We sell press drives from a catalogue to firms that build assembly presses, and they keep asking for a big electric one to replace their hydraulic cylinders. I want an electric press actuator rated at 400 kN, push and pull, with 300 mm of usable stroke and 50 mm/s. Mostly it presses; full pull is for stripping stuck parts. Figure on 150 a year. It's a premium product: life and safety come before price, but don't waste money.

It bolts by its front face to the customer's frame. That has a 150 H7 through bore, which centres us over 20 mm, and eight M24 screws on a 200 circle, in pairs 15 degrees either side of the four main axes. They want 40 mm of thread. Tools screw onto an M64 x 2 male thread, 60 long, up to a shoulder, and the fitter holds the ram with an 85 mm spanner. Tools are guided by the frame or hang freely, up to 1,000 kg. A hanging tool must stay put when the power fails, even if the link from the motor breaks. The tool mustn't turn.

Behind the mounting face there's 2 m of length, 400 mm of width and 750 mm of height, and the frame takes 650 kg. I'd like 400,000 full-force strokes with 20 mm of each under load. The controller needs the actual force in both directions as a voltage signal, from a 24 V supply. The controller sits in its own cabinet on 400 V three-phase. Customers have a central lubricator with 8 mm lines, so nobody should climb up to grease the screw and its bearings. Factory dust and splashes: IP54.

## Design

## What 400 kN and 50 mm/s ask of the drive

A screw of lead 10 turns at 300 rpm for 50 mm/s. At an assumed 78% efficiency its thread takes 400 kN × 10 mm / (2π × 0.78) = 816 N m. I allow 75 N m for bearings, seals and keys, so the screw needs 891 N m.

The force also runs round a loop: tool, ram, nut, screw, thrust bearing, housing, front block, frame. Pressing stretches the housing; pulling squeezes it.

## Fitting the drive into 2 m and 650 kg

| Choice | Taken | Rejected | Why it loses |
|---|---|---|---|
| Motor | under the housing, belt at the rear | in line | 1,476 to the bearing end + gearbox 170 + adapter 82 + motor 478 = 2,206 mm, before coupling and brake |
| Side of the fold | below | beside | the drive measures 656 mm that way; only 400 is free |
| Reduction | 8:1 planetary and 40/28 belt | belt alone | the motor would need 891 × 28/40 = 624 N m |
| Brake | on the screw | on the motor | after a belt break it would no longer hold the tool |
| Force sensing | ring between front block and housing | cell at the tool | its cable would travel with the ram |
| Housing | aluminium | steel | about 34 dm³ × 5.15 kg = 175 kg more, so near 750 kg |

## Screw, ram and tool end

A planetary roller screw of 75 mm runs inside a hollow ram, 100 outside and 78 inside. Its static load of 1,240 kN is 3.1 times the press force. A bronze bush on its free end slides in the ram's bore.

The ram is three S355 pieces, butt welded by electron beam. Both seams lie in plain wall: 400 kN / 3,076 mm² = 130 MPa. The 58 mm thread relief is tighter, at 400 kN / 2,642 mm² = 151 MPa in a pull, so its floor has 3 mm radii.

The nut pushes straight on the ram's foot. In a pull, twelve M10 screws at each end of its carrier take 33 kN each. Their class 12.9 proof load is 58 mm² × 970 MPa = 56 kN.

Two bronze keys on hardened rails stop rotation: 816 N m / (2 × 0.101 m) = 4.0 kN each, or 6.3 MPa over 80 × 8 mm of flank. They have 0.4 mm of play, more than the guide rings, so they carry torque alone.

## Motor to screw

| Stage | Needed | Available |
|---|---|---|
| Motor torque | 891 / (8 × 1.43 × 0.95) = 82 N m | 90 N m |
| Motor speed | 300 × 11.43 = 3,429 rpm | 3,500 rpm |
| Gearbox output | 82 × 8 = 656 N m at most | 1,100 N m |
| Belt pull | 891 N m / 0.089 m = 10 kN | 85 mm wide, 14M, carbon cords; to be confirmed |
| Brake, at full force without friction | 400 kN × 10 mm / 2π = 637 N m | 800 N m |

A spherical roller thrust bearing 29416 E takes pressing. Its life is (670/400)^(10/3) = 5.6 million turns, or 2.8 million strokes with two loaded turns each. A cylindrical roller thrust bearing takes the pull, through the preload nut. That bearing's life and the nut's load rating aren't shown yet; both must be worked out from the makers' data. Needle and cylindrical roller bearings carry the belt's side load.

The motor's resolver can't see a broken belt, and a released brake would then let a hanging tool run down to the buffer. So the seal sleeve beside the screw's pulley has 12 teeth, 0.83 mm of stroke apart, and a switch in the top of the belt case counts them. The controller drops the brake when that count and the motor's differ by a tooth, which shows after 1.7 mm at the latest.

A hanging 1,000 kg turns the freed screw with 17 N m / 0.1 kg m² = 170 rad/s², or 0.27 m/s² at the ram. The 1.7 mm take 0.11 s. With 0.1 s allowed for the brake, the tool drops 0.27 / 2 × 0.21² = 6 mm from rest, and 17 mm from 50 mm/s downward. On the way up, the screw's turning back can hide the difference for 0.31 s; the drop is then 14 mm.

The worst moment is a start, up or down, since the switch can't tell which way the screw turns. The motor's count can then keep step with the fall until the motor reaches 50 mm/s, after 0.05 / 0.27 = 0.185 s. From 1.7 mm behind to 1.7 mm ahead the screw takes another 0.157 s. With 0.1 s for the brake, the tool drops 0.27 / 2 × 0.44² = 26 mm at most.

## Holding the ends together, and reading the force there

Eight M16 screws hold the bearing cartridge, 50 kN each, with 31 mm of thread in aluminium. Their preload, which must keep this joint shut too, is still to be set. Four M24 tie screws, drawn up to 140 kN each, clamp the front block to the housing: 560 kN against 400, so the joint stays shut.

Block and housing stand 0.5 mm apart and bear only on the force ring. Its waist, 212 outside and 196 inside, sees 560 kN / 5,127 mm² = 109 MPa from preload. Its gauges sit near the steel end, away from the aluminium's thermal growth. An amplifier under the front block returns the voltage signal.

The housing keeps about 22,000 mm² beside its windows and pockets, so 400 kN gives 18 MPa.

## Materials and processes at 150 a year

| Pieces | Material | Process and what it asks |
|---|---|---|
| Housing | aluminium 6061-T6 | extruded and deep-bored, routed; one straight bore, ground with both ends |
| Front block | steel C45 | milled; bore and ring seat ground together |
| Guide sleeve, cartridge | steel C45 | turned, seats ground in one holding |
| Force ring, nut carrier, thrust collars | alloy steel 42CrMo4 | turned, critical faces or seats ground |
| Ram | structural steel S355 | turned ends, sawn tube; welded, ground, rod chromed |
| Seal sleeve | alloy steel 42CrMo4 | turned, teeth milled, the seal's track ground |
| Bushes, keys | phosphor bronze | turned or milled |
| Rails | alloy steel 42CrMo4 | milled, hardened, ground |
| Belt case, lid, side covers, motor adapter | aluminium 6061-T6 | milled; room for cutters in the corners |
| Corner covers | steel DC01 | laser cut and bent |
| Grease lines | stainless steel 304 | bent tube |

150 housings use about 180 m of extrusion. The belt case is milled from a block, which wastes metal; a casting is the first alternative to price.

Screw, bearings, motor, gearbox, brake, belt, pulleys, seals and valves are bought.

## Grease and cables without moving hoses

Metering valves feed two lines to the nut and one to the thrust bearings. Two acetal shoes on the ram's foot slide under fixed ports and pass grease to the nut. They meet the ports from zero to 180 mm of stroke, so the lubricator must shoot there. The ram bushes have a separate plugged port for occasional greasing.

Power, motor signals, brake, force and the two switches each have a fixed connection. No cable moves with the ram.

## Building it, and getting back in

Nut, ram, screw and bearings form one unit that enters the 190 mm bore from the rear. Keys go in through the side windows, and the covers bring their rails. The front block follows, then rod seal and wiper over the tip's ramp.

At the rear come case, gearbox, pulleys and belt. A jack screw sets belt tension, checked through a plugged hole. The switch over the screw's teeth is screwed down to a tooth and backed off two turns. The motor is bolted down before its shaft clamp is tightened through a port in the adapter. Lid and brake follow.

## Checked against the brief

| Target | Verdict |
|---|---|
| 400 kN push and pull | to be tested: 82 of 90 N m by calculation; efficiencies, the ratings of belt and preload nut, and the cartridge screws' preload need proof |
| 300 mm stroke | met: 319 mm between buffers |
| 50 mm/s | met: 3,429 of 3,500 rpm |
| 400,000 full-force strokes | to be tested: screw estimated at half a million; pull bearing not worked out yet |
| Hold 1,000 kg without power or belt | met once the brake is on: about 17 N m at the screw, with the ram's own weight, against 800; missed if the belt breaks while the brake is released: a drop of up to 26 mm by calculation, still to be tested. An encoder on the screw, instead of the switch, would cut it; the buyer must say what drop is safe |
| Tool doesn't turn | met within the keys' play: 0.4 mm / 101 mm = 0.23 degrees |
| Frame and tool interfaces | met: 149.93 pilot, 20 long; M24 threads 40 deep; M64 x 2, 60 to the shoulder with its relief; 85 flats |
| 2,000 × 400 × 750 mm | met: 1,778 × 362 × 656 with fittings |
| 650 kg | to be tested by weighing: 575 kg estimated |
| Force signal from 24 V | to be tested, including thermal drift |
| 400 V supply | met for the motor, at 68 A; the brake needs 24 V, 5 A from the cabinet as well |
| Central lubrication, 8 mm lines | met for screw and thrust bearings, with shots timed by stroke; to be tested whether enough grease gets past them to the bearing beside the pulley |
| IP54 | to be tested |
| Cost | not costed |

These weak spots stay open:

- The motor has only 9% torque in reserve. If lower efficiencies use that up, it must be a stronger one.
- A tool that pulls must be tightened hard on its shoulder. Under a loose one the thread relief may last only about 360,000 full pulls, an estimate still to be tested. That is enough where full pulls only strip stuck parts, as the brief says; for 400,000 of them the tip would need a stronger steel or a rolled relief.
- The front buffer starts 8 mm past the stroke and the rear one 11, while the brake alone needs about 9: 5 in its assumed 0.1 s, and about 4 to stop a motor rotor of some 0.03 kg m², estimated from its drawn size. So the front overrun must grow, unless the maker's inertia and a test show less than 8.
- Changing the belt means removing the brake, so a hanging tool must be propped first. The prop and a warning beside the brake aren't in the model yet.

One test also holds up release, since a hanging tool depends on it:
- With 1,000 kg hanging and the brake released, the belt is parted at rest, as the motor starts up and down, on the way up and at full speed down. The drop of up to 26 mm rests on 0.1 s for the brake to close, which is assumed.

design.py (build123d, millimetres) builds the pieces and their assembly, and ends with product, the parts list, where each made piece names the folder of its shop programs. Its other words: bodies: what moves as one, the first standing still; joins: how the copies of a body hold; joints: a tree, each at 0 in the pose drawn; stops: copies that meet at the end of a range; couples: gears, screws, belts and cables; cables: drawn only; order: each copy with the way it comes from, and how far; show: about six seconds of the product at work; stands: false if it is held, hung or bolted down; mounted: what a wall, door or bench holds; part_of: the larger machine; yearly: how many are made in a year; spec: the ratings, loads, sizes and flows of such a product; drives: what moves each axis; tools: tool points with their payload; unit: two parts of one bought reducer or screw. Part 1 of 4:

FILE: design.py
"""Electromechanical servo press, 400 kN and 300 mm stroke, with folded motor, safety brake and grease lines."""
import math
from collections import namedtuple

from build123d import *


# Names ending in _X are distances behind the flange face. Pieces on the ram's or the motor's axis are built along z,
# with x toward the far side and y up. Turned outlines are steps of (diameter, length) from front to rear.

Thread = namedtuple("Thread", "d pitch")
M3, M4, M5, M6, M8 = Thread(3, 0.5), Thread(4, 0.7), Thread(5, 0.8), Thread(6, 1), Thread(8, 1.25)
M10, M12, M16, M24 = Thread(10, 1.5), Thread(12, 1.75), Thread(16, 2), Thread(24, 3)
M12X1, M12X15, M24X15, M30X15, M55X2, M60X2, M64X2 = Thread(12, 1), Thread(12, 1.5), Thread(24, 1.5), Thread(30, 1.5), Thread(55, 2), Thread(60, 2), Thread(64, 2)
G14 = Thread(13.16, 1.337)  # ISO 228 G1/4
CLEARANCE = {M3: 3.2, M4: 4.5, M5: 5.5, M6: 6.6, M8: 9, M10: 11, M12: 13.5, M16: 17.5, M24: 25}
COUNTERBORE = {M6: 11, M8: 14, M12: 20, M16: 26, M24: 40}
CAP_HEAD = {M3: (5.5, 2.5), M4: (7, 3), M6: (10, 5), M8: (13, 6), M10: (16, 8), M12: (18, 10), M16: (24, 14), M24: (36, 19)}  # ISO 4762: head, key
SUNK_HEAD = {M5: (11.2, 3), M6: (13.44, 4), M10: (22.4, 6)}  # ISO 10642: head, key
BUTTON_HEAD = {M4: (7.6, 2.2, 2.5), M6: (10.5, 3.3, 4), M8: (14, 4.4, 5)}  # ISO 7380: head, height, key
DRILL_POINT = 140
EDGE, LEAD_IN = 0.5, 1  # chamfers on turned edges and on those that a hand meets, and at the mouths of milled bores
SLIP = 0.05  # play of a pilot in its bore
REAM_TIGHT, REAM_SLIP, REAM_STOP = -0.02, 0.03, 0.5  # dowel holes, and how far the drill goes past the reamer
DIAMOND_LAND, DIAMOND_PLAY = 2.5, 0.05  # the second pin of each pair only clocks, and is free along the line of the two
RAMP_ANGLE, BORE_RAMP_ANGLE = 20, 30  # lead-ins of the rod seal and of the guide rings
FAR, TOP, NEAR, UNDER = 0, 90, 180, 270  # the four faces, as angles about the axis
FRONT, REAR = -1, 1

# Stroke
STROKE, WORK_ZERO, RAM_OUT = 300, 3, 17
OVERRUN = 8  # from each limit to its buffer; the brake alone stops the ram from full speed in 7
RAM_LEFT = STROKE + WORK_ZERO - RAM_OUT
FORCE, SPEED, LEAD, GEAR_RATIO = 400_000, 50, 10, 8

# Section of front block and housing
SIDE, CORNER_D = 250, 304
HALF = SIDE / 2
HOUSING_X, HOUSING_L = 236, 1204
REAR_X = HOUSING_X + HOUSING_L
HOUSING_BORE, BORE_MOUTH_D = 190, 194  # ground and hard anodised for the guide rings
BORE_RAMP_L = (BORE_MOUTH_D - HOUSING_BORE) / 2 / math.tan(math.radians(BORE_RAMP_ANGLE))

JOINT_GAP = 0.5  # block and housing bear on the force ring alone
BLOCK_L = HOUSING_X - JOINT_GAP
PILOT_D, PILOT_L, PILOT_PLAY = 150, 20, 0.07
FLANGE_PCD, FLANGE_SPREAD, FLANGE_DEPTH = 200, 15, 40
TIE_PITCH, TIE_SINK, TIE_L, TIE_THREAD_L, TIE_DEPTH = 180, 25, 260, 60, 55  # each tie screw is drawn up to 140 kN
PORT_X, PORT_SINK_D, PORT_SINK, PORT_DEPTH = 83, 18, 3, 15
PASSAGE_D = 6  # grease and wire drillings
DOWEL_D, DOWEL_L, DOWEL_DEPTH = 12, 40, 21
FRONT_DOWEL_PCD, FRONT_DOWEL_ANGLE = 256, 30

# Force ring. Its gauges lie far from the housing, where the aluminium's growth on warming no longer bends the waist
RING_L, RING_SEAT_D, RING_BORE, RING_PLAY = 86, 224, 196, 0.2
RING_X = HOUSING_X - RING_L
WAIST_Z, WAIST_L, WAIST_OD = 7, 68, 212
ORING_CORD, ORING_ID, ORING_Z, ORING_GROOVE_W = 3, 219.5, 78, 4
GAUGE_X, GAUGE_L, GAUGE_ARC, GAUGE_T = RING_X + 15, 10, 6, 0.3
BRIDGE_PAD_T, BRIDGE_SOCKET = 0.5, (3.5, 7.5, 4.5)  # it stays under the ring's lands
RING_PIN_D, RING_PIN_L, RING_PIN_DEPTH, RING_PIN_R, RING_PIN_HOLE = 4, 10, 7, 105, (4.2, 4)
RING_STEPS = [(RING_SEAT_D - RING_PLAY, RING_L)], [(RING_BORE, RING_L)]

# Amplifier under the front block
AMP_POCKET_X, AMP_POCKET, AMP_POCKET_DEPTH = 101, (86, 50, 9), 15
SOCKET_X, SOCKET_WELL_L, SOCKET_WELL_DEPTH, SOCKET_HOLE = 73, 30, 32, 16.2
WIRE_WAY_X, WIRE_WAY = 155, (50, 24, 9)  # it opens into the ring's seat over the bridge socket
BOARD_X, BOARD, BOARD_T, BOARD_SCREWS, BOARD_LIFT, BOARD_SCREW_DEPTH = 116, (50, 42, 3), 1.6, (42, 34), 3, 6.5
BOARD_PLUG, TRIMMER, TRIM_HOLE = 19, (6, 13), 8  # each plug and the zero trimmer, from the board's middle
AMP_LID_X, AMP_LID, AMP_LID_T, AMP_LID_SCREWS, AMP_LID_SCREW_DEPTH = 119, (150, 78, 6), 3, (45, 64, 4, 2), 8
TRIM_SPOT = BOARD_X - AMP_LID_X + TRIMMER[0], TRIMMER[1]
GASKET_T, GASKET_FITTED, GASKET_WINDOW = 1.5, 1.2, (126, 50, 9)

# Ram guide
RAM_D, RAM_BORE, RAM_PLAY = 100, 78, 0.1  # the ram is ground from tube 101 x 12, which leaves half a millimetre a side; so its play is in the bores
BUSH_D, BUSH_L, BUSH_PRESS, BUSH_CLOSE = 112, 75, 0.09, 0.08  # the press closes the bore by so much
BUSH_GROOVE_W, BUSH_GROOVE_DEPTH = 6, 2  # along the bore: spent grease leaves into the housing, so that no pressure builds behind the rod seal
WIPER_L, ROD_SEAL_L = 8, 12
GUIDE_FLANGE_D, GUIDE_FLANGE_T, GUIDE_PCD, GUIDE_CORE, GUIDE_END_X = 186, 20, 168, 106, 220
BUFFER_D, BUFFER_ID, BUFFER_T, BUFFER_SINK, LAND_D = 128, 112, 8, 6, 148  # squeezed by a quarter, it leaves the drive's force to the land round it
GUIDE_L, GUIDE_FLANGE_END_X = PILOT_L + GUIDE_END_X, RING_X + GUIDE_FLANGE_T
GUIDE_STEPS = ([(PILOT_D - PILOT_PLAY, PILOT_L + RING_X), (GUIDE_FLANGE_D, GUIDE_FLANGE_T), (LAND_D, GUIDE_END_X - GUIDE_FLANGE_END_X)],
               [(BUSH_D, PILOT_L + BUSH_L), (GUIDE_CORE, GUIDE_END_X - 2 * BUSH_L - BUFFER_SINK), (BUSH_D, BUSH_L), (BUFFER_D + 0.4, BUFFER_SINK)])
BUSH_STEPS = [(BUSH_D + BUSH_PRESS, BUSH_L)], [(RAM_D + RAM_PLAY + BUSH_CLOSE, BUSH_L)]
FRONT_BUFFER_X = GUIDE_END_X - BUFFER_SINK
M8_DEPTH = 18

TIP_PROJECTION, TIP_THREAD_L, TIP_NECK_L = 120, 60, 90
TIP_BORE_L, TIP_BORE_ROOT = 28, 8  # the tip ends as a tube, so that its weld lies in plain wall
RELIEF_D, RELIEF_W, RELIEF_ROOT, TIP_CHAMFER = 58, 5, 3, 2  # the relief's round floor ends inside the thread's diameter, clear of the tool's mouth
RELIEF_Z, RELIEF_CHAMFER = TIP_THREAD_L - RELIEF_W, (M64X2.d - RELIEF_D) / 2
FLATS, FLATS_L, FLATS_D = 85, 29, 96  # the rod seal passes clear of the flats, and a ramp behind them opens it
TIP_RAMP_Z, TIP_RAMP_L = TIP_THREAD_L + FLATS_L + 1, (RAM_D - FLATS_D) / 2 / math.tan(math.radians(RAMP_ANGLE))
CENTRE_D, CENTRE_DEPTH, CENTRE_MOUTH_D, CENTRE_ANGLE = 4, 8, 8.5, 60  # DIN 332 A 4
TIP_X, TIP_L = -TIP_PROJECTION - RAM_OUT, TIP_THREAD_L + TIP_NECK_L
TUBE_X, TIP_FLOOR_Z = TIP_X + TIP_L, TIP_L - TIP_BORE_L
FOOT_X = FRONT_BUFFER_X + BUFFER_T + RAM_LEFT + OVERRUN
FOOT_NECK_D, FOOT_NECK_L, FOOT_VENT_Z = 144, 220, 190  # the neck is the stop tube
FOOT_STUB_L, FOOT_STUB_ROOT, FOOT_FLANGE_ROOT = 20, 5, 3  # the stub keeps the weld off the shoulder; its root passes inside the buffer, the flange's inside the screw heads
RAM_TUBE_L = FOOT_X - FOOT_STUB_L - TUBE_X  # tip, tube and foot are welded into one ram, which is longer than the lathe

# Nut and carrier
NUT_D, NUT_L = 150, 220
CARRIER_D, CARRIER_PCD, CARRIER_SCREWS, CARRIER_SCREW_DEPTH = 188, 168, 12, 23
END_T, END_SPIGOT_L, SCREW_ROOM = 30, 5, 80  # the cap's spigot is ground to suit its nut, and grips it by 0.02
BAND_D, BAND_SEAT_D, BAND_L = 189.7, 184.8, 25
CARRIER_X, CARRIER_L = FOOT_X + FOOT_NECK_L + END_T, NUT_L + 2 * END_SPIGOT_L
NUT_X, FOOT_L = CARRIER_X + END_SPIGOT_L, FOOT_NECK_L + END_T + END_SPIGOT_L
NUT_KEY, NUT_KEY_SINK, NUT_KEYWAY = (20, 12, 80), 7.5, 4.9  # DIN 6885
FOOT_PIN_D, FOOT_PIN_L, FOOT_PIN_DEPTH = 8, 24, 14
SHOE_X, SHOE, SHOE_SEAT, SHOE_BASE, SHOE_H, SHOE_SCREW_PITCH = NUT_X + NUT_L / 2, (80, 46, 9), 88, 7, 18, 50
SHOE_PLAY = 0.4  # more than the guide rings have, so that the keys take torque alone
BLEED_D = 4  # the nut's spent grease leaves through the keys onto the rails
FOOT_STEPS = [(FOOT_NECK_D, FOOT_NECK_L), (CARRIER_D, END_T), (NUT_D - SLIP, END_SPIGOT_L)], [(RAM_BORE, FOOT_L)]
CARRIER_STEPS = [(BAND_SEAT_D, BAND_L), (CARRIER_D, CARRIER_L - 2 * BAND_L), (BAND_SEAT_D, BAND_L)], [(NUT_D, CARRIER_L)]
CARRIER_CAP_STEPS = [(NUT_D - SLIP, END_SPIGOT_L), (CARRIER_D, END_T)], [(SCREW_ROOM, END_SPIGOT_L + END_T)]
CARRIER_END_X = CARRIER_X + CARRIER_L + END_T
REAR_BUFFER_X = CARRIER_END_X + RAM_OUT + OVERRUN

# Grease shoes on the ram's foot. An O-ring presses each to the bore, where its groove lies under a port from zero to 180 mm of stroke
PICKUP_Z, PICKUP, PICKUP_FLOOR, PICKUP_PLAY, PICKUP_FLOAT = 105, (202, 28), 64, 0.2, 0.3
PICKUP_END_PLAY = 0.8  # at each end: the acetal grows when the nut warms the foot
PICKUP_POCKET = PICKUP[0] + 2 * PICKUP_END_PLAY, PICKUP[1] + 2 * PICKUP_PLAY
PICKUP_H = HOUSING_BORE / 2 - PICKUP_FLOOR - PICKUP_FLOAT
PICKUP_GROOVE, PICKUP_GROOVE_DEPTH, PICKUP_OUTLET = (190, 6), 4, 86
PICKUP_RING, PICKUP_RING_SINK = (194, 20), 2.1  # the middle line of an O-ring 128 x 3
PICKUP_SCREW_PITCH, PICKUP_SCREW_DEPTH = 80, 11
SHOULDER_D, SHOULDER_L, SHOULDER_THREAD_L, SHOULDER_NECK = 6, 20, 9.5, (3.86, 2.4)
PICKUP_SCREW_SEAT = SHOULDER_L - 2 * PICKUP_FLOAT  # the screws only keep the shoe from falling out
FEED_R, FEED_D = 54, 8  # on through the foot to the nut's front end

# Side covers and their rails
COVER_X, COVER_L, COVER_W, COVER_PLAY = 651, 680, 110, 0.5
COVER_SCREW_PITCH, COVER_ROWS, COVER_JACK_PITCH = 256, 82, 650
COVER_T, COVER_DOWEL_D, COVER_DOWEL_L, COVER_DOWEL_SINK = 18, 8, 24, 6
COVER_DOWEL_DEPTH = COVER_DOWEL_SINK + COVER_DOWEL_L - COVER_T
WINDOW = (612, 54, 10)
RAIL_L, RAIL_W, RAIL_H, RAIL_SINK, RAIL_SCREWS, RAIL_SCREW_PITCH, RAIL_SCREW_SINK, RAIL_SCREW_DEPTH = 600, 24, 14, 3, 6, 112, 6.5, 10
RAIL_ROOT = 0.5  # in its counterbores, against cracks in the quench
RAIL_PLAY = 0.08  # in its bed: more than the two widths scatter, and less than the keys have to spare
RAIL_SEAT, RAIL_BED = HALF - COVER_T + RAIL_SINK, (RAIL_L + RAIL_W + 2, RAIL_W + RAIL_PLAY)

# Corner pockets, on the upper far and the lower near corner
CORNERS = (45, 225)
SCOOP_X, SCOOP_D = 577, 76
SCOOP_FLOOR = 120  # it leaves a wall toward the side cover's seat
DOCK_POCKET_X, DOCK_POCKET, DOCK_FLOOR = 450, (250, 44), 116
DOCK_X, G14_DEPTH = 543, 10
VENT_XS = 280, 1100  # in the underside, ahead of the carrier and behind it
HOOD_X, HOOD_L, HOOD_GAP, HOOD_T, HOOD_BEND_R = 313, 120, 1, 3, 3
HOOD_LONG, HOOD_SHORT, HOOD_CORNER, HOOD_SCREW, HOOD_SCREW_END, HOOD_SCREW_DEPTH = 52, 68, 152.5, 62, 35, 15
HOOD_PLAY, HOOD_END_R = 0.4, 8

# Roller screw 75 x 10 and its bearings
SCREW_D, COLLAR_SEAT_D, JOURNAL_D, PULLEY_SEAT_D, BRAKE_NECK_D, END_D = 75, 61, 60, 55, 52.5, 50
ROLLERS, ROLLER_D, ROLLER_PIN_D, NUT_END_L = 10, 25, 12, 10
SCREW_X, SCREW_THREAD_X, SCREW_SHOULDER_X, SCREW_END_X = 432, 470, 1210, 1750
TIP_BUSH_L, TIP_BUSH_VENT_PCD, TIP_BOSS_D, TIP_BOSS_L = 30, 65, 57, 4  # the boss keeps the vents off the screw's shoulder
TIP_BUSH_STEPS = [(TIP_BOSS_D, TIP_BOSS_L), (RAM_BORE - 0.3, TIP_BUSH_L - TIP_BOSS_L)], [(END_D + SLIP, TIP_BUSH_L)]
PRESS_D, PRESS_BORE, PRESS_L = 170, 80, 54  # bearing 29416 E takes the pressing force: C = 670 kN, L10 = 5.6 million turns at the full 400 kN
PRESS_SEAT_D, HUB_PRESS = PRESS_D + 0.6, 0.02  # it floats in its seat, since the needle bearing centres the screw
THRUST_D, THRUST_T, THRUST_ROOM_D = 130, 14, 134  # bearing 89412 takes the pull: two washers and the rollers, each 14; the room clears what turns
COLLAR_D, COLLAR_L, COLLAR_HUB_L, REAR_COLLAR_D, REAR_COLLAR_L = 130, 32, 33, 126, 20  # they back the shaft washers
COLLAR_ROOT, CARTRIDGE_ROOT = 2, 2  # under the press bearing's corner, and in the housing's lead-in
THRUST_ROOT = 1.5  # of the pull bearing's seat: the corner of the 89412's washer, which lies over it
COLLAR_STEPS = [(COLLAR_D, COLLAR_L), (PRESS_BORE + HUB_PRESS, COLLAR_HUB_L)], [(COLLAR_SEAT_D - HUB_PRESS, COLLAR_L + COLLAR_HUB_L)]
REAR_COLLAR_STEPS = [(REAR_COLLAR_D, REAR_COLLAR_L)], [(JOURNAL_D + SLIP, REAR_COLLAR_L)]
NEEDLE_D, NEEDLE_L, NEEDLE_PRESS, NEEDLE_SINK = 72, 35, 0.03, 0.2  # bearing NK 60/35
WEB_X, WEB_L, WEB_BORE = SCREW_SHOULDER_X + COLLAR_L + PRESS_L, 54, 64
REAR_COLLAR_X = WEB_X + WEB_L + 3 * THRUST_T
PRELOAD_NUT_X, PRELOAD_NUT, LOCK_SCREW_L, LOCK_ACCESS_D = REAR_COLLAR_X + REAR_COLLAR_L, (98, 32), 16, 10
CARTRIDGE_X, CARTRIDGE_D, CARTRIDGE_FLANGE_D, CARTRIDGE_FLATS, CARTRIDGE_FLANGE_T = 1214, 189.4, 260, 236, 36
CARTRIDGE_END_X = REAR_X + CARTRIDGE_FLANGE_T
CARTRIDGE_PCD, CARTRIDGE_SINK, CARTRIDGE_SCREW_DEPTH, CASE_SCREW_DEPTH, REAR_DOWEL_ANGLE = 224, 17, 35, 26, 15
CARTRIDGE_STEPS = ([(CARTRIDGE_D, REAR_X - CARTRIDGE_X), (CARTRIDGE_FLANGE_D, CARTRIDGE_FLANGE_T)],
                   [(PRESS_SEAT_D, WEB_X - CARTRIDGE_X), (NEEDLE_D - NEEDLE_PRESS, NEEDLE_L + NEEDLE_SINK), (WEB_BORE, WEB_L - NEEDLE_L - NEEDLE_SINK),
                    (THRUST_D, THRUST_T), (THRUST_ROOM_D, CARTRIDGE_END_X - WEB_X - WEB_L - THRUST_T)])
STOP_X, STOP_FLANGE_T, STOP_SPIGOT_L, STOP_RECESS_L, STOP_GREASE_R = REAR_BUFFER_X + BUFFER_T - BUFFER_SINK, 65, 20, 26, 76
STOP_SCREW_X, STOP_SCREW_SINK, STOP_SCREW_DEPTH = 1225, 0.5, 13
STOP_RING_ID, STOP_RING_PITCH = 185, 24  # an O-ring on each side of the grease port
STOP_L = CARTRIDGE_X + STOP_SPIGOT_L - STOP_X
STOP_STEPS = ([(LAND_D, CARTRIDGE_X - STOP_FLANGE_T - STOP_X), (CARTRIDGE_D, STOP_FLANGE_T), (PRESS_SEAT_D - 0.1, STOP_SPIGOT_L)],
              [(BUFFER_D + 0.4, BUFFER_SINK), (SCREW_ROOM, STOP_L - BUFFER_SINK - STOP_RECESS_L), (COLLAR_D + 1, STOP_RECESS_L)])
RADIAL_X, RADIAL_D, RADIAL_L, RADIAL_PRESS = 1450, 100, 25, 0.02  # bearing NU 2211, in an N7 seat
ABUTMENT_D, ABUTMENT_T = 68, 3  # support washer DIN 988, between the thread's end and that bearing
ABUTMENT_X = RADIAL_X - ABUTMENT_T
SEAL_ID, SEAL_D, SEAL_L = 70, 90, 10  # DIN 3760
CAP_X, CAP_D, CAP_PLAY, CAP_T, CAP_PCD, CAP_THROAT = 1441, 180, 0.2, 20, 156, 86
CAP_END_X = CARTRIDGE_END_X + CAP_T
CAP_STEPS = ([(THRUST_ROOM_D - SLIP, CARTRIDGE_END_X - CAP_X), (CAP_D - CAP_PLAY, CAP_T)],
             [(RADIAL_D - RADIAL_PRESS, RADIAL_X + RADIAL_L - CAP_X), (CAP_THROAT, CAP_END_X - SEAL_L - RADIAL_X - RADIAL_L), (SEAL_D, SEAL_L)])
SWITCH_X, SWITCH_TIP, SWITCH_L = CARRIER_END_X + RAM_OUT, 96, 55

# Circlips DIN 471 for 50 and DIN 472 for 100
CIRCLIP_GROOVE_W, BORE_CLIP_GROOVE_W = 2.15, 3.15
EXTERNAL_CIRCLIP_T = 2  # ring thickness
EXTERNAL_CIRCLIP_LUG = 6.9  # height of the lugs, across the ring
EXTERNAL_CIRCLIP_B = 5.1  # ring's width opposite the gap
EXTERNAL_CIRCLIP_HOLE = 2.5  # plier holes
EXTERNAL_CIRCLIP_WIDE = 5.0  # width of a lug, along the ring
EXTERNAL_CIRCLIP_GROOVE = 47  # groove diameter
EXTERNAL_CIRCLIP_GAP = 6.3  # gap between the lugs, fitted
INTERNAL_CIRCLIP_T = 3  # ring thickness
INTERNAL_CIRCLIP_LUG = 9.2  # height of the lugs, across the ring
INTERNAL_CIRCLIP_B = 8.4  # ring's width opposite the gap
INTERNAL_CIRCLIP_HOLE = 3.5  # plier holes
INTERNAL_CIRCLIP_GROOVE = 103.5  # groove diameter
INTERNAL_CIRCLIP_GAP = 12.0  # gap between the lugs, fitted

# Belt drive, profile 14M of ISO 13050
BELT_PITCH, BELT_TEETH, BELT_W, BELT_LAND, BELT_BACK = 14, 74, 85, 1.4, 2.5
BELT_TOOTH = [(1.6, 5.8), (3.7, 4.3), (4.6, 1.5), (5.1, 0.4), (6.2, 0)]  # half a tooth: along the belt, below the land
SCREW_TEETH, DRIVE_TEETH, MOTOR_DROP = 40, 28, 278.7
SCREW_PITCH_R, DRIVE_PITCH_R = (teeth * BELT_PITCH / (2 * math.pi) for teeth in (SCREW_TEETH, DRIVE_TEETH))
BELT_SLANT = math.asin((SCREW_PITCH_R - DRIVE_PITCH_R) / MOTOR_DROP)
BELT_RUN = MOTOR_DROP * math.cos(BELT_SLANT)
SCREW_TURN = math.degrees(BELT_PITCH / 2 / SCREW_PITCH_R - BELT_SLANT)  # each pulley stands with its grooves on the belt's teeth
DRIVE_TURN = math.degrees((BELT_RUN - BELT_PITCH / 2) / DRIVE_PITCH_R - BELT_SLANT)
PULLEY_X, PULLEY_L = 1530, 92
GROOVE_D, GROOVE_SINK, TOOTH_TIP_R = 10, 1.2, 1.5
PULLEY_KEY, PULLEY_KEY_SINK, PULLEY_KEYWAY = (16, 10, 80), 6, 4.3  # DIN 6885
PULLEY_HOLES, PULLEY_HOLE_D, PULLEY_HOLE_PCD = 6, 30, 118
RIM_D, RIM_T, OUTER_RIM_T = 140, 6, 12  # the outer rim bridges the bore under the pulley screw
PULLEY_NUT, PULLEY_THREAD_L = (75, 17), 20
SPACER_X = RADIAL_X + RADIAL_L
WHEEL_X, WHEEL_L, WHEEL_D, WHEEL_TEETH, WHEEL_NOTCH, WHEEL_GAP = 1508, 12, 172, 12, (12, 24), 2  # teeth on the seal sleeve, by which a switch follows the screw even when the belt has broken
WHEEL_SWITCH_X = WHEEL_X + WHEEL_L / 2
SPACER_STEPS = [(SEAL_ID, WHEEL_X - SPACER_X), (WHEEL_D, WHEEL_L), (SEAL_ID, PULLEY_X - WHEEL_X - WHEEL_L)], [(PULLEY_SEAT_D + SLIP, PULLEY_X - SPACER_X)]
SCREW_PULLEY_D, DRIVE_PULLEY_D = (round(2 * (r - BELT_LAND), 1) for r in (SCREW_PITCH_R, DRIVE_PITCH_R))

# Belt case
CASE_W, CASE_TOP, CASE_BOTTOM, CASE_R = 276, 127, -420, 8
CASE_X, CASE_FACE_X, CASE_END_X = REAR_X + 0.2, 1472, 1680
CASE_H, CASE_MIDDLE = CASE_TOP - CASE_BOTTOM, (CASE_TOP + CASE_BOTTOM) / 2
EYE_X, EYE_DEPTH = 1488, 30
FLANGE_ROOM = (237, 237, 60)
ROOM_X, ROOM, ROOM_MIDDLE = 1500, (228, 505, 33), -149.5
LID_SEAT, LID_T, LID_PLAY, LID_SCREWS, LID_SCREW_SINK = (264, 535, 10), 20, 0.4, (244, 127, 2, 5), 9
LID_X = CASE_END_X - LID_T
SLIDE_UP, SLIDE_DOWN = 10, 3  # of the gearbox, to fit and tension the belt
PLATE, PLATE_T, JACK_DEPTH = (222, 222, 20), 18, 30
BELT_PLUG = (14, 29, 4, 12)  # DIN 908 M24 x 1.5 in the far side, through which a gauge tries the belt's tension

# Gearbox, adapter and motor
FRAME, FRAME_CORNER_D, FRAME_SCREW_PITCH = 232, 312, 192
GEARBOX_X, GEARBOX_INPUT_T, GEARBOX_FLANGE_T, GEARBOX_NOTCH, GEARBOX_CORE_D = 1302, 44, 26, 66, 214
GEARBOX_L = CASE_FACE_X - GEARBOX_X
GEARBOX_PILOT_D, GEARBOX_PILOT_L, GEARBOX_SPIGOT_D = 130, 44, 160
SUN_D, PLANET_D, PLANET_Z, PLANET_L, PLANET_PIN_D, SUN_HUB_D, OUTPUT_D = 24, 72, 60, 42, 24, 65, 70
INPUT_BEARING, OUTPUT_BEARING = (100, 18), (110, 25)  # 6013 and 32014
ADAPTER_X = 1220
ADAPTER_L = GEARBOX_X - ADAPTER_X
ADAPTER_BORE, ADAPTER_RECESS, ADAPTER_SCREWS, ADAPTER_SINK, MOTOR_SCREW_DEPTH = 166, 6, (196, 100), 14, 32
CLAMP_Z, CLAMP_D, CLAMP_L, CLAMP_SLIT, CLAMP_PLAY = -66, 84, 20, 2, 0.03  # the sun's hub slides onto the motor's keyed shaft, and its slit collar is drawn shut
CLAMP_SCREW_R, CLAMP_NOTCH_R, CLAMP_SEAT, CLAMP_THREAD_L = 30, 16, 18, 24  # its screw and the wall beside that, from the axis; the screw's head and thread, from the slit
ADAPTER_PLUG, ADAPTER_PORT_THREAD_L = (16, 36, 4, 17), 20  # DIN 908 M30 x 1.5 in the underside, through which a driver reaches that screw
MOTOR_W, MOTOR_L, MOTOR_FLANGE_T, MOTOR_NOTCH, MOTOR_RIB = 224, 438, 22, 80, 8
MOTOR_CAP_D, MOTOR_CAP_L, MOTOR_CAP_R = 128, 40, 8
MOTOR_SHIELD_D, MOTOR_SHIELD_L, MOTOR_CORNER_R, SEAM = 206, 3, 16, 0.8
PAD_Z, PAD_L, PAD_W, PAD_DROP = -435, 105, 124, 145
SOCKET_Z, POWER_SIDE, SIGNAL_SIDE = -398, 8, -44
POWER_SOCKET, SIGNAL_SOCKET = (54, 53, 118), (34, 30, 70)  # width, rise and reach
AXIS_HEIGHT = MOTOR_DROP + PAD_DROP + POWER_SOCKET[1] + POWER_SOCKET[0] / 2 + 1
MOTOR_PILOT_D, MOTOR_SHAFT_D, MOTOR_SHAFT_L, MOTOR_KEY, MOTOR_KEY_SINK = 180, 38, 80, (10, 8, 56), 5
STATOR_D, STATOR_BORE, STATOR_Z, STATOR_L, WINDING_L, ROTOR_SHAFT_D = 190, 116, -345, 260, 35, 45
MOTOR_BEARING, MOTOR_ROOM, RESOLVER = (85, 19), (-416, -40), (90, 46, 22)

# Brake
BRAKE_D, BRAKE_L, BRAKE_RIM_L, BRAKE_FLAT, BRAKE_FLAT_Z, BRAKE_LUG = 260, 96, 25, 114, 45, (10, 18, 40)
BRAKE_PILOT_D, BRAKE_PCD, BRAKE_SINK, BRAKE_FLANGE_T = 120, 230, 14, 14
DISC_D, DISC_T, ARMATURE_D, ARMATURE_T, AIR_GAP = 190, 14, 205, 16, 0.4
HUB_X, HUB_D, HUB_L, BRAKE_BORE, BRAKE_KEY, BRAKE_KEY_SINK = 1682, 76, 60, 84, (14, 9, 56), 5.5
COIL, SPRING, SPRING_PCD = (160, 110, 32), (16, 30), 184
MAGNET_Z, ARMATURE_ROOM_D = BRAKE_FLANGE_T + DISC_T + ARMATURE_T + AIR_GAP, ARMATURE_D + 3

# Grease lines. The lubricator stands apart: one hose goes to the feed line's union, the other to the far inlet filter.
# It vents both hoses after each shot, back through the filters, so that the metering valves reload.
LINE_D, LINE_WALL, LINE_INSERT, WIDE_BEND, TIGHT_BEND = 8, 1, 14, 25, 12
SPLITTER_X, SPLITTER, SPLITTER_H, OUTLET_PITCH, SPLITTER_SCREW, VALVE_LIFT = 1194, (28, 62), 32, 36, -7, 19
SPLITTER_R, SPLITTER_SCREW_DEPTH, SPLITTER_PORT_DEPTH, CROSS_BORE_L, CROSS_PLUG_DEPTH = 10, 15, 15, 49, 10
FAR_SPLITTER_RISE = 26
OUTLET_PLUG = (12, 18, 3, 6)  # DIN 908 G1/4 in the far distributor's spare outlet; the outlets are tapped to their full depth for it
NIPPLE_HEX, NIPPLE_L, STUD_L, VALVE_HEX, VALVE_L, VALVE_NUT_HEX, VALVE_NUT_L = 22, 16, 8, 24, 74, 19, 24
ELBOW_X, ELBOW_HEX, ELBOW_D, ELBOW_LIFT, ELBOW_REACH = 1181, 19, 19, 16, 26
CLIP_T, CLIP_W, CLIP_SCREW, CLIP_END, CLIP_SCREW_DEPTH = 1.2, 20, 16, 24, 15
CLIP_XS, CLIP_LIFT, CLIP_LEGS = (656, 824, 992), LINE_D / 2 + CLIP_T, 2 * CLIP_T + 0.2
RISER_X, CROSSING_X, LINE_SIDE, LINE_SHOULDER = 1028, 581, 86, (133, 102)
FEED_X, FEED_CLIP, SPARE_CLIP, HOUSING_CLIP = 1462, -111, (1584, -332), (1344, -12)  # the line stays clear of the eye bolt's collar and ring
FEED_UNDER, FAR_CLIP_X, UNION_X, UNION_OUT, UNION_L, UNION_HEX = -133, 1496, 1526, 175, 44, 17  # it passes under the boss and ends on the far side
VALVE_OUT, LINE_OUT, FEED_OUT = HALF + VALVE_LIFT, HALF + CLIP_LIFT, CASE_W / 2 + CLIP_LIFT
VALVE_MOUTH = SPLITTER[0] / 2 + NIPPLE_L + VALVE_L + VALVE_NUT_L - LINE_INSERT
DOCK_OUT = (DOCK_FLOOR + ELBOW_LIFT) * math.cos(math.radians(CORNERS[0]))
DOCK_MOUTH = DOCK_X + ELBOW_REACH - LINE_INSERT
# Each line: its corners as (x, y, z) from the middle of the flange, and the radius of each bend
UPPER_LINE = ([(SPLITTER_X - VALVE_MOUTH, -VALVE_OUT, OUTLET_PITCH / 2), (RISER_X, -VALVE_OUT, OUTLET_PITCH / 2), (RISER_X, -LINE_SHOULDER[0], LINE_SHOULDER[1]),
               (RISER_X, -LINE_SIDE, LINE_OUT), (CROSSING_X, -LINE_SIDE, LINE_OUT), (CROSSING_X, DOCK_OUT, LINE_OUT), (CROSSING_X, DOCK_OUT, DOCK_OUT), (DOCK_MOUTH, DOCK_OUT, DOCK_OUT)],
              [WIDE_BEND] * 4 + [TIGHT_BEND] * 2)
LOWER_LINE = ([(x, y, -z) for x, y, z in UPPER_LINE[0][:5]] + [(CROSSING_X, -DOCK_OUT, -DOCK_OUT), (DOCK_MOUTH, -DOCK_OUT, -DOCK_OUT)], [WIDE_BEND] * 3 + [TIGHT_BEND] * 2)
BEARING_LINE = ([(ELBOW_X - ELBOW_REACH + LINE_INSERT, 0, HALF + ELBOW_LIFT), (RISER_X, 0, HALF + ELBOW_LIFT), (RISER_X, LINE_SIDE + LINE_D / 2, LINE_OUT + 1), (RISER_X, VALVE_OUT, LINE_SHOULDER[1] - LINE_D / 2),
                 (RISER_X, VALVE_OUT, FAR_SPLITTER_RISE + OUTLET_PITCH / 2), (SPLITTER_X - VALVE_MOUTH, VALVE_OUT, FAR_SPLITTER_RISE + OUTLET_PITCH / 2)], [WIDE_BEND] * 4)
FEED_LINE = ([(SPLITTER_X + VALVE_MOUTH, -VALVE_OUT, 0), (1350, -VALVE_OUT, 0), (1405, -LINE_SHOULDER[0], 0), (1433, -FEED_OUT, 0), (FEED_X, -FEED_OUT, 0), (FEED_X, -FEED_OUT, FEED_UNDER),
              (FEED_X, FEED_OUT, FEED_UNDER), (UNION_X, FEED_OUT, FEED_UNDER), (UNION_X, UNION_OUT, FEED_UNDER)], [TIGHT_BEND] * 7)

# On top of the housing
LABEL_X, LABEL, LABEL_T, LABEL_SCREW_PITCH, LABEL_SCREW_DEPTH = 1305, (38, 72, 3), 1.5, 58, 8
EARTH_X, EARTH_DEPTH = 1379, 15


# ---- Places. Each has its z pointing out of the face that it lies on.

def on_end(spots, z, way):
    """Places at spots (x, y) on a face that looks to the front or the rear."""
    return [Location((x, y, z), (0, 0 if way == REAR else 180, 0)) for x, y in spots]


def on_face(angle, z, across=0, height=HALF):
    """A place on the long face at that angle about the axis; its x runs to the rear."""
    c, s = math.cos(math.radians(angle)), math.sin(math.radians(angle))
    return Location(Plane((height * c + across * s, height * s - across * c, z), x_dir=(0, 0, 1), z_dir=(c, s, 0)))


def polar(pcd, angles):
    return [(pcd / 2 * math.cos(math.radians(a)), pcd / 2 * math.sin(math.radians(a))) for a in angles]


def spaced(count, start=0):
    return [start + k * 360 / count for k in range(count)]


def grid(x_pitch, y_pitch, x_count=2, y_count=2, middle=(0, 0)):
    return [(middle[0] + (i - (x_count - 1) / 2) * x_pitch, middle[1] + (j - (y_count - 1) / 2) * y_pitch) for i in range(x_count) for j in range(y_count)]


def lifted(places, height):
    return [place * Pos(0, 0, height) for place in places]


FLANGE_HOLES = polar(FLANGE_PCD, [a + side * FLANGE_SPREAD for a in spaced(4) for side in (-1, 1)])
TIE_HOLES = grid(TIE_PITCH, TIE_PITCH)
FRONT_DOWELS = polar(FRONT_DOWEL_PCD, spaced(2, FRONT_DOWEL_ANGLE))
REAR_DOWELS = polar(CARTRIDGE_PCD, spaced(2, REAR_DOWEL_ANGLE))
GUIDE_HOLES = polar(GUIDE_PCD, spaced(6))
CARRIER_HOLES = polar(CARRIER_PCD, spaced(CARRIER_SCREWS, 180 / CARRIER_SCREWS))
CARTRIDGE_HOLES = polar(CARTRIDGE_PCD, spaced(4, 30) + spaced(4, 60))
CASE_HOLES = polar(CARTRIDGE_PCD, spaced(4, 45))
CAP_HOLES = polar(CAP_PCD, spaced(6))
LID_HOLES = grid(*LID_SCREWS, middle=(0, CASE_MIDDLE))
BRAKE_HOLES = polar(BRAKE_PCD, spaced(4, 45))
FRAME_HOLES = grid(FRAME_SCREW_PITCH, FRAME_SCREW_PITCH)
ADAPTER_HOLES = grid(*ADAPTER_SCREWS)
COVER_HOLES = grid(COVER_SCREW_PITCH, COVER_ROWS, 3, 2)
COVER_DOWELS = grid(COVER_SCREW_PITCH, 0, 2, 1, (0, COVER_ROWS / 2))
COVER_JACKS = grid(COVER_JACK_PITCH, 0, 2, 1) + grid(COVER_SCREW_PITCH, 0, 2, 1, (0, -COVER_ROWS / 2))
RAIL_HOLES = grid(RAIL_SCREW_PITCH, 0, RAIL_SCREWS, 1)
SHOE_HOLES = grid(SHOE_SCREW_PITCH, 0, 2, 1)
PICKUP_HOLES = grid(PICKUP_SCREW_PITCH, 0, 2, 1)
RING_PIN = polar(2 * RING_PIN_R, [TOP])
LABEL_HOLES = grid(0, LABEL_SCREW_PITCH, 1, 2)
BOARD_PLACE = on_face(UNDER, BOARD_X, height=HALF - AMP_POCKET_DEPTH)
BOARD_SCREW_PLACES = [BOARD_PLACE * Pos(*spot) for spot in grid(*BOARD_SCREWS)]
AMP_LID_SCREW_PLACES = [on_face(UNDER, AMP_LID_X) * Pos(*spot) for spot in grid(*AMP_LID_SCREWS)]
COVER_PLACES = [on_face(side, COVER_X) for side in (NEAR, FAR)]
HOOD_SCREW_PLACES = [on_face(side, x, HOOD_SCREW) for side in (TOP, UNDER) for x in (HOOD_X + HOOD_SCREW_END, HOOD_X + 2 * HOOD_L + HOOD_GAP - HOOD_SCREW_END)]
DOCK_PLACES = [on_face(corner, DOCK_X, height=DOCK_FLOOR) for corner in CORNERS]
VENT_PLACES = [on_face(UNDER, x) for x in VENT_XS]
CLIP_PLACES = [on_face(side, x, way * LINE_SIDE) * Rot(0, 0, -way * 90) for side, way in ((TOP, -1), (UNDER, 1)) for x in CLIP_XS]
CLIP_PLACES += [on_face(NEAR, *HOUSING_CLIP) * Rot(0, 0, 90)]
CASE_CLIP_PLACES = [on_face(NEAR, FEED_X, FEED_CLIP, CASE_W / 2), on_face(NEAR, *SPARE_CLIP, CASE_W / 2) * Rot(0, 0, 90), on_face(FAR, FAR_CLIP_X, -FEED_UNDER, CASE_W / 2) * Rot(0, 0, 90)]
BELT_PORT = on_face(FAR, PULLEY_X + PULLEY_L / 2, MOTOR_DROP / 2, CASE_W / 2)
WHEEL_SWITCH_PLACE = on_face(TOP, WHEEL_SWITCH_X, height=CASE_TOP)
SPLITTER_PLACES = [on_face(NEAR, SPLITTER_X), on_face(FAR, SPLITTER_X, -FAR_SPLITTER_RISE)]
OUTLETS = [Location((-SPLITTER[0] / 2, side * OUTLET_PITCH / 2, VALVE_LIFT), (0, -90, 0)) for side in (1, -1)]
INLET = Location((SPLITTER[0] / 2, 0, VALVE_LIFT), (0, 90, 0))
CROSS_BORE = Location((0, SPLITTER[1] / 2, VALVE_LIFT), (-90, 0, 0))
JACK_PLACE = on_face(UNDER, ROOM_X + PLATE_T / 2, height=-CASE_BOTTOM)
CLAMP_SCREW_PLACE = on_face(UNDER, CLAMP_Z + CLAMP_L / 2, CLAMP_SCREW_R, CLAMP_SEAT)
ADAPTER_PORT = on_face(UNDER, ADAPTER_L + CLAMP_Z + CLAMP_L / 2, CLAMP_SCREW_R, FRAME / 2)


# ---- Features that many pieces share

UP, DOWN = (Align.CENTER, Align.CENTER, Align.MIN), (Align.CENTER, Align.CENTER, Align.MAX)


def outline(steps, way, edge=EDGE):
    """Points (diameter, z) along steps outside (way 1) or inside (-1), each outer corner chamfered."""
    points, z = [], 0
    for k, (d, length) in enumerate(steps):
        rises = k == 0 or (d - steps[k - 1][0]) * way > 0
        falls = k == len(steps) - 1 or (d - steps[k + 1][0]) * way > 0
        points += [(d - 2 * edge * way, z), (d, z + edge)] if rises and edge else [(d, z)]
        z += length
        points += [(d, z - edge), (d - 2 * edge * way, z)] if falls and edge else [(d, z)]
    return points


def polygon_section(points):
    """A half section through (diameter, z), to revolve about z."""
    with BuildSketch(Plane.XZ) as section:
        with BuildLine():
            Polyline(*[(d / 2, z) for d, z in points], close=True)
        make_face()
    return section.sketch


def half_section(outer, inner, edge=EDGE):
    """The half section of a turned piece."""
    outside = outline(outer, 1, edge)
    inside = outline(inner, -1, edge) if inner else [(0, 0), (0, outside[-1][1])]
    return polygon_section(outside + inside[::-1])


def ring_section(outer_d, inner_d, z, length):
    return polygon_section([(inner_d, z), (outer_d, z), (outer_d, z + length), (inner_d, z + length)])


def square_section(side, corner_d, z=0):
    """A square whose corners are left round."""
    with BuildSketch(Plane.XY.offset(z)) as section:
        Rectangle(side, side)
        Circle(corner_d / 2, mode=Mode.INTERSECT)
    return section.sketch


def core(thread):
    """The tap drill."""
    return round(thread.d - thread.pitch, 1)


def point_length(d):
    return d / 2 / math.tan(math.radians(DRILL_POINT / 2))


def plain_hole(d, depth):
    Cylinder(d / 2, depth, align=DOWN, mode=Mode.SUBTRACT)


def drilled_hole(d, depth):
    plain_hole(d, depth)
    with Locations((0, 0, -depth)):
        Cone(0, d / 2, point_length(d), align=DOWN, mode=Mode.SUBTRACT)


def tapped_hole(thread, depth):
    plain_hole(thread.d, depth)
    drilled_hole(core(thread), depth + 2 * thread.pitch)


def dowel_hole(d, fit, depth):
    plain_hole(d + fit, depth)
    drilled_hole(d - 0.2, depth + REAM_STOP)


def counterbored_hole(thread, depth, sink):
    plain_hole(CLEARANCE[thread], depth)
    plain_hole(COUNTERBORE[thread], sink)


def countersunk_hole(thread, depth, sink=0):
    plain_hole(CLEARANCE[thread], depth)
    Cone(0, SUNK_HEAD[thread][0] / 2 + sink, SUNK_HEAD[thread][0] / 2 + sink, align=DOWN, mode=Mode.SUBTRACT)


def lead_in(d, size=LEAD_IN):
    Cone(d / 2 - size, d / 2 + size, 2 * size, align=DOWN, mode=Mode.SUBTRACT)


def end_edges(builder):
    """The outlines of both ends of what has just been extruded along z."""
    levels = builder.edges().group_by(Axis.Z)
    return levels[0] + levels[-1]


def turned_corner(builder, d, z):
    """The edge of that diameter, at that z."""
    return builder.edges().filter_by(GeomType.CIRCLE).filter_by(lambda edge: abs(2 * edge.radius - d) < 0.01 and abs(edge.arc_center.Z - z) < 0.01)


def hub_keyway(width, to, length):
    Box(to, width, length, align=(Align.MIN, Align.CENTER, Align.MIN), mode=Mode.SUBTRACT)


def key_place(shaft_d, z, sink):
    """The floor of a shaft's keyway, which looks along x."""
    return on_face(FAR, z, height=shaft_d / 2 - sink)


def keyway(place, key):
    with BuildSketch(place) as slot:
        SlotOverall(key[2], key[0])
    return slot.sketch


# ---- Front block, ram guide and force sensor

def make_front_block():
    with BuildPart() as block:
        extrude(square_section(SIDE, CORNER_D), BLOCK_L)
        chamfer(end_edges(block), EDGE)
        with Locations(*on_end([(0, 0)], 0, FRONT)):
            plain_hole(PILOT_D, BLOCK_L)
            lead_in(PILOT_D)
        with Locations((0, 0, BLOCK_L)):  # seat of the force ring
            plain_hole(RING_SEAT_D, BLOCK_L - RING_X)
            lead_in(RING_SEAT_D)
        with Locations((0, 0, RING_X)):
            lead_in(PILOT_D)
        with Locations(*on_end(FLANGE_HOLES, 0, FRONT)):
            tapped_hole(M24, FLANGE_DEPTH)
            lead_in(M24.d, EDGE)
        with Locations(*on_end(TIE_HOLES, 0, FRONT)):
            counterbored_hole(M24, BLOCK_L, TIE_SINK)
            lead_in(COUNTERBORE[M24], EDGE)
        with Locations(*on_end(FRONT_DOWELS, BLOCK_L, REAR)):
            dowel_hole(DOWEL_D, REAM_SLIP, DOWEL_DEPTH)
        with Locations(*on_end(GUIDE_HOLES, RING_X, REAR)):
            tapped_hole(M8, M8_DEPTH)
        with Locations(*on_end(RING_PIN, RING_X, REAR)):
            dowel_hole(RING_PIN_D, REAM_TIGHT, RING_PIN_DEPTH)
        with Locations(on_face(TOP, PORT_X)):  # grease port of the ram guide
            plain_hole(PORT_SINK_D, PORT_SINK)
            lead_in(PORT_SINK_D, EDGE)
            tapped_hole(M12X15, PORT_SINK + PORT_DEPTH)
            plain_hole(PASSAGE_D, HALF)
        with BuildSketch(on_face(UNDER, AMP_POCKET_X)):
            RectangleRounded(*AMP_POCKET)
        extrude(amount=-AMP_POCKET_DEPTH, mode=Mode.SUBTRACT)
        with BuildSketch(on_face(UNDER, SOCKET_X)):
            RectangleRounded(SOCKET_WELL_L, *AMP_POCKET[1:])
        extrude(amount=-SOCKET_WELL_DEPTH, mode=Mode.SUBTRACT)
        with BuildSketch(on_face(UNDER, WIRE_WAY_X)):
            RectangleRounded(*WIRE_WAY)
        extrude(amount=-AMP_POCKET_DEPTH, mode=Mode.SUBTRACT)
        with Locations(*BOARD_SCREW_PLACES):
            tapped_hole(M3, BOARD_SCREW_DEPTH)
        with Locations(*AMP_LID_SCREW_PLACES):
            tapped_hole(M4, AMP_LID_SCREW_DEPTH)
    return block.part


def make_guide_sleeve():
    with BuildPart() as sleeve:
        revolve(half_section(*GUIDE_STEPS), Axis.Z)
        with Locations(*on_end(GUIDE_HOLES, PILOT_L + GUIDE_FLANGE_END_X, REAR)):
            plain_hole(CLEARANCE[M8], GUIDE_FLANGE_T)
        with Locations(on_face(TOP, PILOT_L + PORT_X, height=PILOT_D / 2)):
            plain_hole(PASSAGE_D, PILOT_D / 2)
    return sleeve.part


def make_guide_bush():
    with BuildPart() as bush:
        revolve(half_section(*BUSH_STEPS), Axis.Z)
        hub_keyway(BUSH_GROOVE_W, RAM_D / 2 + BUSH_GROOVE_DEPTH, BUSH_L)  # grease groove
    return bush.part


def make_buffer():
    with BuildPart() as buffer:
        with BuildSketch():
            Circle(BUFFER_D / 2)
            Circle(BUFFER_ID / 2, mode=Mode.SUBTRACT)
        extrude(amount=BUFFER_T)
    return buffer.part


def make_force_ring():
    with BuildPart() as ring:
        revolve(half_section(*RING_STEPS), Axis.Z)
        revolve(ring_section(RING_SEAT_D, WAIST_OD, WAIST_Z, WAIST_L), Axis.Z, mode=Mode.SUBTRACT)  # the waist carries the gauges
        revolve(ring_section(RING_SEAT_D, ORING_ID, ORING_Z, ORING_GROOVE_W), Axis.Z, mode=Mode.SUBTRACT)
        with Locations(*on_end(RING_PIN, 0, FRONT)):  # the pin brings the bridge socket over its window
            drilled_hole(*RING_PIN_HOLE)
    return ring.part


def make_amplifier_board():
    with BuildPart() as board:
        with BuildSketch():
            RectangleRounded(*BOARD)
            with GridLocations(*BOARD_SCREWS, 2, 2):
                Circle(CLEARANCE[M3] / 2, mode=Mode.SUBTRACT)
        extrude(amount=BOARD_T)
    return board.part


def make_amplifier_lid():
    with BuildPart() as lid:
        with BuildSketch():
            RectangleRounded(*AMP_LID)
            with GridLocations(*AMP_LID_SCREWS):
                Circle(CLEARANCE[M4] / 2, mode=Mode.SUBTRACT)
            with Locations((SOCKET_X - AMP_LID_X, 0)):
                Circle(SOCKET_HOLE / 2, mode=Mode.SUBTRACT)
            with Locations(TRIM_SPOT):
                Circle(TRIM_HOLE / 2, mode=Mode.SUBTRACT)
        extrude(amount=AMP_LID_T)
    return lid.part


def make_lid_gasket():
    with BuildPart() as gasket:
        with BuildSketch():
            RectangleRounded(*AMP_LID)
            RectangleRounded(*GASKET_WINDOW, mode=Mode.SUBTRACT)
            with GridLocations(*AMP_LID_SCREWS):
                Circle(CLEARANCE[M4] / 2, mode=Mode.SUBTRACT)
        extrude(amount=GASKET_T)
    return gasket.part


# ---- Housing and covers

PORT_PLACES, SWITCH_PLACE = DOCK_PLACES + VENT_PLACES + [on_face(TOP, ELBOW_X)], on_face(FAR, SWITCH_X)

HOUSING_TAPS = [(HOOD_SCREW_PLACES, M8, HOOD_SCREW_DEPTH),
                ([clip * Pos(CLIP_SCREW, 0) for clip in CLIP_PLACES], M6, CLIP_SCREW_DEPTH),
                ([splitter * Pos(SPLITTER_SCREW, 0) for splitter in SPLITTER_PLACES], M5, SPLITTER_SCREW_DEPTH),
                ([on_face(TOP, LABEL_X) * Pos(*spot) for spot in LABEL_HOLES], M4, LABEL_SCREW_DEPTH),
                ([on_face(TOP, EARTH_X)], M8, EARTH_DEPTH)]  # the last takes the frame's earth lead


def rim_edges(housing, cut):
    """The edges that a cut has just left in the housing's outside."""
    outside = housing.edges(Select.LAST).filter_by(lambda edge: all(math.hypot(v.X, v.Y) > HALF - EDGE for v in edge.vertices()))
    return outside.filter_by(lambda edge: cut.distance_to(edge @ 0.5) < 0.01)


def make_housing():
    with BuildPart() as housing:  # an aluminium extrusion, since no steel bore of this length fits the machines
        extrude(square_section(SIDE, CORNER_D), HOUSING_L)
        chamfer(end_edges(housing), EDGE)
        with Locations((0, 0, HOUSING_L)):
            plain_hole(HOUSING_BORE, HOUSING_L)
        with Locations(*on_end([(0, 0)], 0, FRONT), (0, 0, HOUSING_L)):
            Cone(HOUSING_BORE / 2, BORE_MOUTH_D / 2, BORE_RAMP_L, align=DOWN, mode=Mode.SUBTRACT)
        with Locations(*on_end(TIE_HOLES, 0, FRONT)):
            tapped_hole(M24, TIE_DEPTH)
        with Locations(*on_end(CARTRIDGE_HOLES, HOUSING_L, REAR)):
            tapped_hole(M16, CARTRIDGE_SCREW_DEPTH)
        with Locations(*on_end(FRONT_DOWELS, 0, FRONT), *on_end(REAR_DOWELS, HOUSING_L, REAR)):
            dowel_hole(DOWEL_D, REAM_TIGHT, DOWEL_DEPTH)
        datum = Pos(0, 0, -HOUSING_X)
        for cover in COVER_PLACES:
            with BuildSketch(datum * cover):
                SlotOverall(COVER_L + 2 * COVER_PLAY, COVER_W + 2 * COVER_PLAY)
            seat = extrude(amount=-COVER_T, mode=Mode.SUBTRACT)
            chamfer(rim_edges(housing, seat), EDGE)
            with BuildSketch(datum * cover):
                RectangleRounded(*WINDOW)
            extrude(amount=-HALF / 2, mode=Mode.SUBTRACT)
            with Locations(datum * cover):
                with Locations(*COVER_HOLES):
                    plain_hole(M10.d, HALF / 2)
                with Locations(*on_end(COVER_DOWELS, -COVER_T, REAR)):
                    dowel_hole(COVER_DOWEL_D, REAM_TIGHT, COVER_DOWEL_DEPTH)
        for corner in CORNERS:
            with BuildSketch(datum * on_face(corner, DOCK_POCKET_X, height=DOCK_FLOOR)):
                SlotOverall(*DOCK_POCKET)
            extrude(amount=CORNER_D / 2 - DOCK_FLOOR, mode=Mode.SUBTRACT)
            with BuildSketch(datum * on_face(corner, SCOOP_X, height=SCOOP_FLOOR)):
                Circle(SCOOP_D / 2)
            extrude(amount=CORNER_D / 2 - SCOOP_FLOOR, mode=Mode.SUBTRACT)
        with Locations(datum):
            with Locations(*PORT_PLACES):
                tapped_hole(G14, G14_DEPTH)
                plain_hole(PASSAGE_D, HALF / 2)
            for places, thread, depth in HOUSING_TAPS:
                with Locations(*places):
                    tapped_hole(thread, depth)
            with Locations(SWITCH_PLACE):
                plain_hole(M12X1.d, HALF / 2)
    return housing.part


def make_side_cover():
    with BuildPart() as cover:
        with BuildSketch():
            SlotOverall(COVER_L, COVER_W)
        extrude(amount=-COVER_T)
        chamfer(end_edges(cover), EDGE)
        with BuildSketch(Plane.XY.offset(-COVER_T)):  # bed of the rail
            SlotOverall(*RAIL_BED)
        extrude(amount=RAIL_SINK, mode=Mode.SUBTRACT)
        chamfer(cover.edges(Select.LAST).group_by(Axis.Z)[0], EDGE)
        with Locations(*COVER_HOLES):
            countersunk_hole(M10, COVER_T)
        with Locations(*COVER_DOWELS):
            plain_hole(COVER_DOWEL_D + REAM_SLIP, COVER_T)
        with Locations(*COVER_JACKS):  # screws in these lift the cover off its dowels
            plain_hole(M8.d, COVER_T)
        with Locations(*on_end(RAIL_HOLES, RAIL_SINK - COVER_T, FRONT)):
            tapped_hole(M6, RAIL_SCREW_DEPTH)
    return cover.part


def make_guide_rail():
    with BuildPart() as rail:
        Box(RAIL_L, RAIL_W, RAIL_H, align=UP)
        chamfer(rail.edges().group_by(Axis.Z)[-1], LEAD_IN)
        with Locations(*on_end(RAIL_HOLES, RAIL_H, REAR)):
            counterbored_hole(M6, RAIL_H, RAIL_SCREW_SINK)
        fillet(rail.edges().filter_by(GeomType.CIRCLE).filter_by(lambda edge: edge.radius > CLEARANCE[M6] / 2 + RAIL_ROOT).group_by(Axis.Z)[0], RAIL_ROOT)
    return rail.part


def corner_cover(screw_z, end_z):
    knee = HOOD_CORNER * math.sqrt(2)
    with BuildPart() as hood:
        with BuildSketch() as section:
            with BuildLine():
                Polyline((HOOD_LONG, HALF), (knee - HALF, HALF), (HALF + HOOD_PLAY, knee - HALF - HOOD_PLAY), (HALF + HOOD_PLAY, HOOD_SHORT), (HALF + HOOD_PLAY + HOOD_T, HOOD_SHORT),
                         (HALF + HOOD_PLAY + HOOD_T, knee - HALF - HOOD_PLAY + HOOD_T * (math.sqrt(2) - 1)), (knee - HALF + HOOD_T * (math.sqrt(2) - 1), HALF + HOOD_T), (HOOD_LONG, HALF + HOOD_T), close=True)
            make_face()
            for reach, radius in ((knee, HOOD_BEND_R), (knee + HOOD_T * math.sqrt(2), HOOD_BEND_R + HOOD_T)):
                fillet(section.vertices().filter_by(lambda v: abs(v.X + v.Y - reach) < 0.01), radius)
        extrude(amount=HOOD_L)
        fillet(hood.edges().filter_by(GeomType.LINE).filter_by(lambda edge: abs(edge.length - HOOD_T) < 0.01).filter_by_position(Axis.Z, end_z - 1, end_z + 1), HOOD_END_R)
        with Locations(on_face(TOP, screw_z, HOOD_SCREW, HALF + HOOD_T)):
            plain_hole(CLEARANCE[M8], HOOD_T)
    return hood.part


def make_front_corner_cover():
    return corner_cover(HOOD_SCREW_END, 0)


def make_rear_corner_cover():
    return corner_cover(HOOD_L - HOOD_SCREW_END, HOOD_L)


def make_rating_plate():
    with BuildPart() as plate:
        with BuildSketch():
            RectangleRounded(*LABEL)
            with Locations(*LABEL_HOLES):
                Circle(CLEARANCE[M4] / 2, mode=Mode.SUBTRACT)
        extrude(amount=LABEL_T)
    return plate.part


# ---- Ram and nut carrier

def tip_outline(stock=0):
    """Points (diameter, z) from the thread to the weld, with so much stock a side on the ram's diameter."""
    rod = RAM_D + 2 * stock
    return [(M64X2.d - 2 * TIP_CHAMFER, 0), (M64X2.d, TIP_CHAMFER), (M64X2.d, TIP_THREAD_L), (FLATS_D - 2 * LEAD_IN, TIP_THREAD_L), (FLATS_D, TIP_THREAD_L + LEAD_IN), (FLATS_D, TIP_RAMP_Z),
            (rod, TIP_RAMP_Z + TIP_RAMP_L + stock / math.tan(math.radians(RAMP_ANGLE))), (rod, TIP_L)]


CENTRE_CONE_L = CENTRE_MOUTH_D / 2 / math.tan(math.radians(CENTRE_ANGLE / 2))
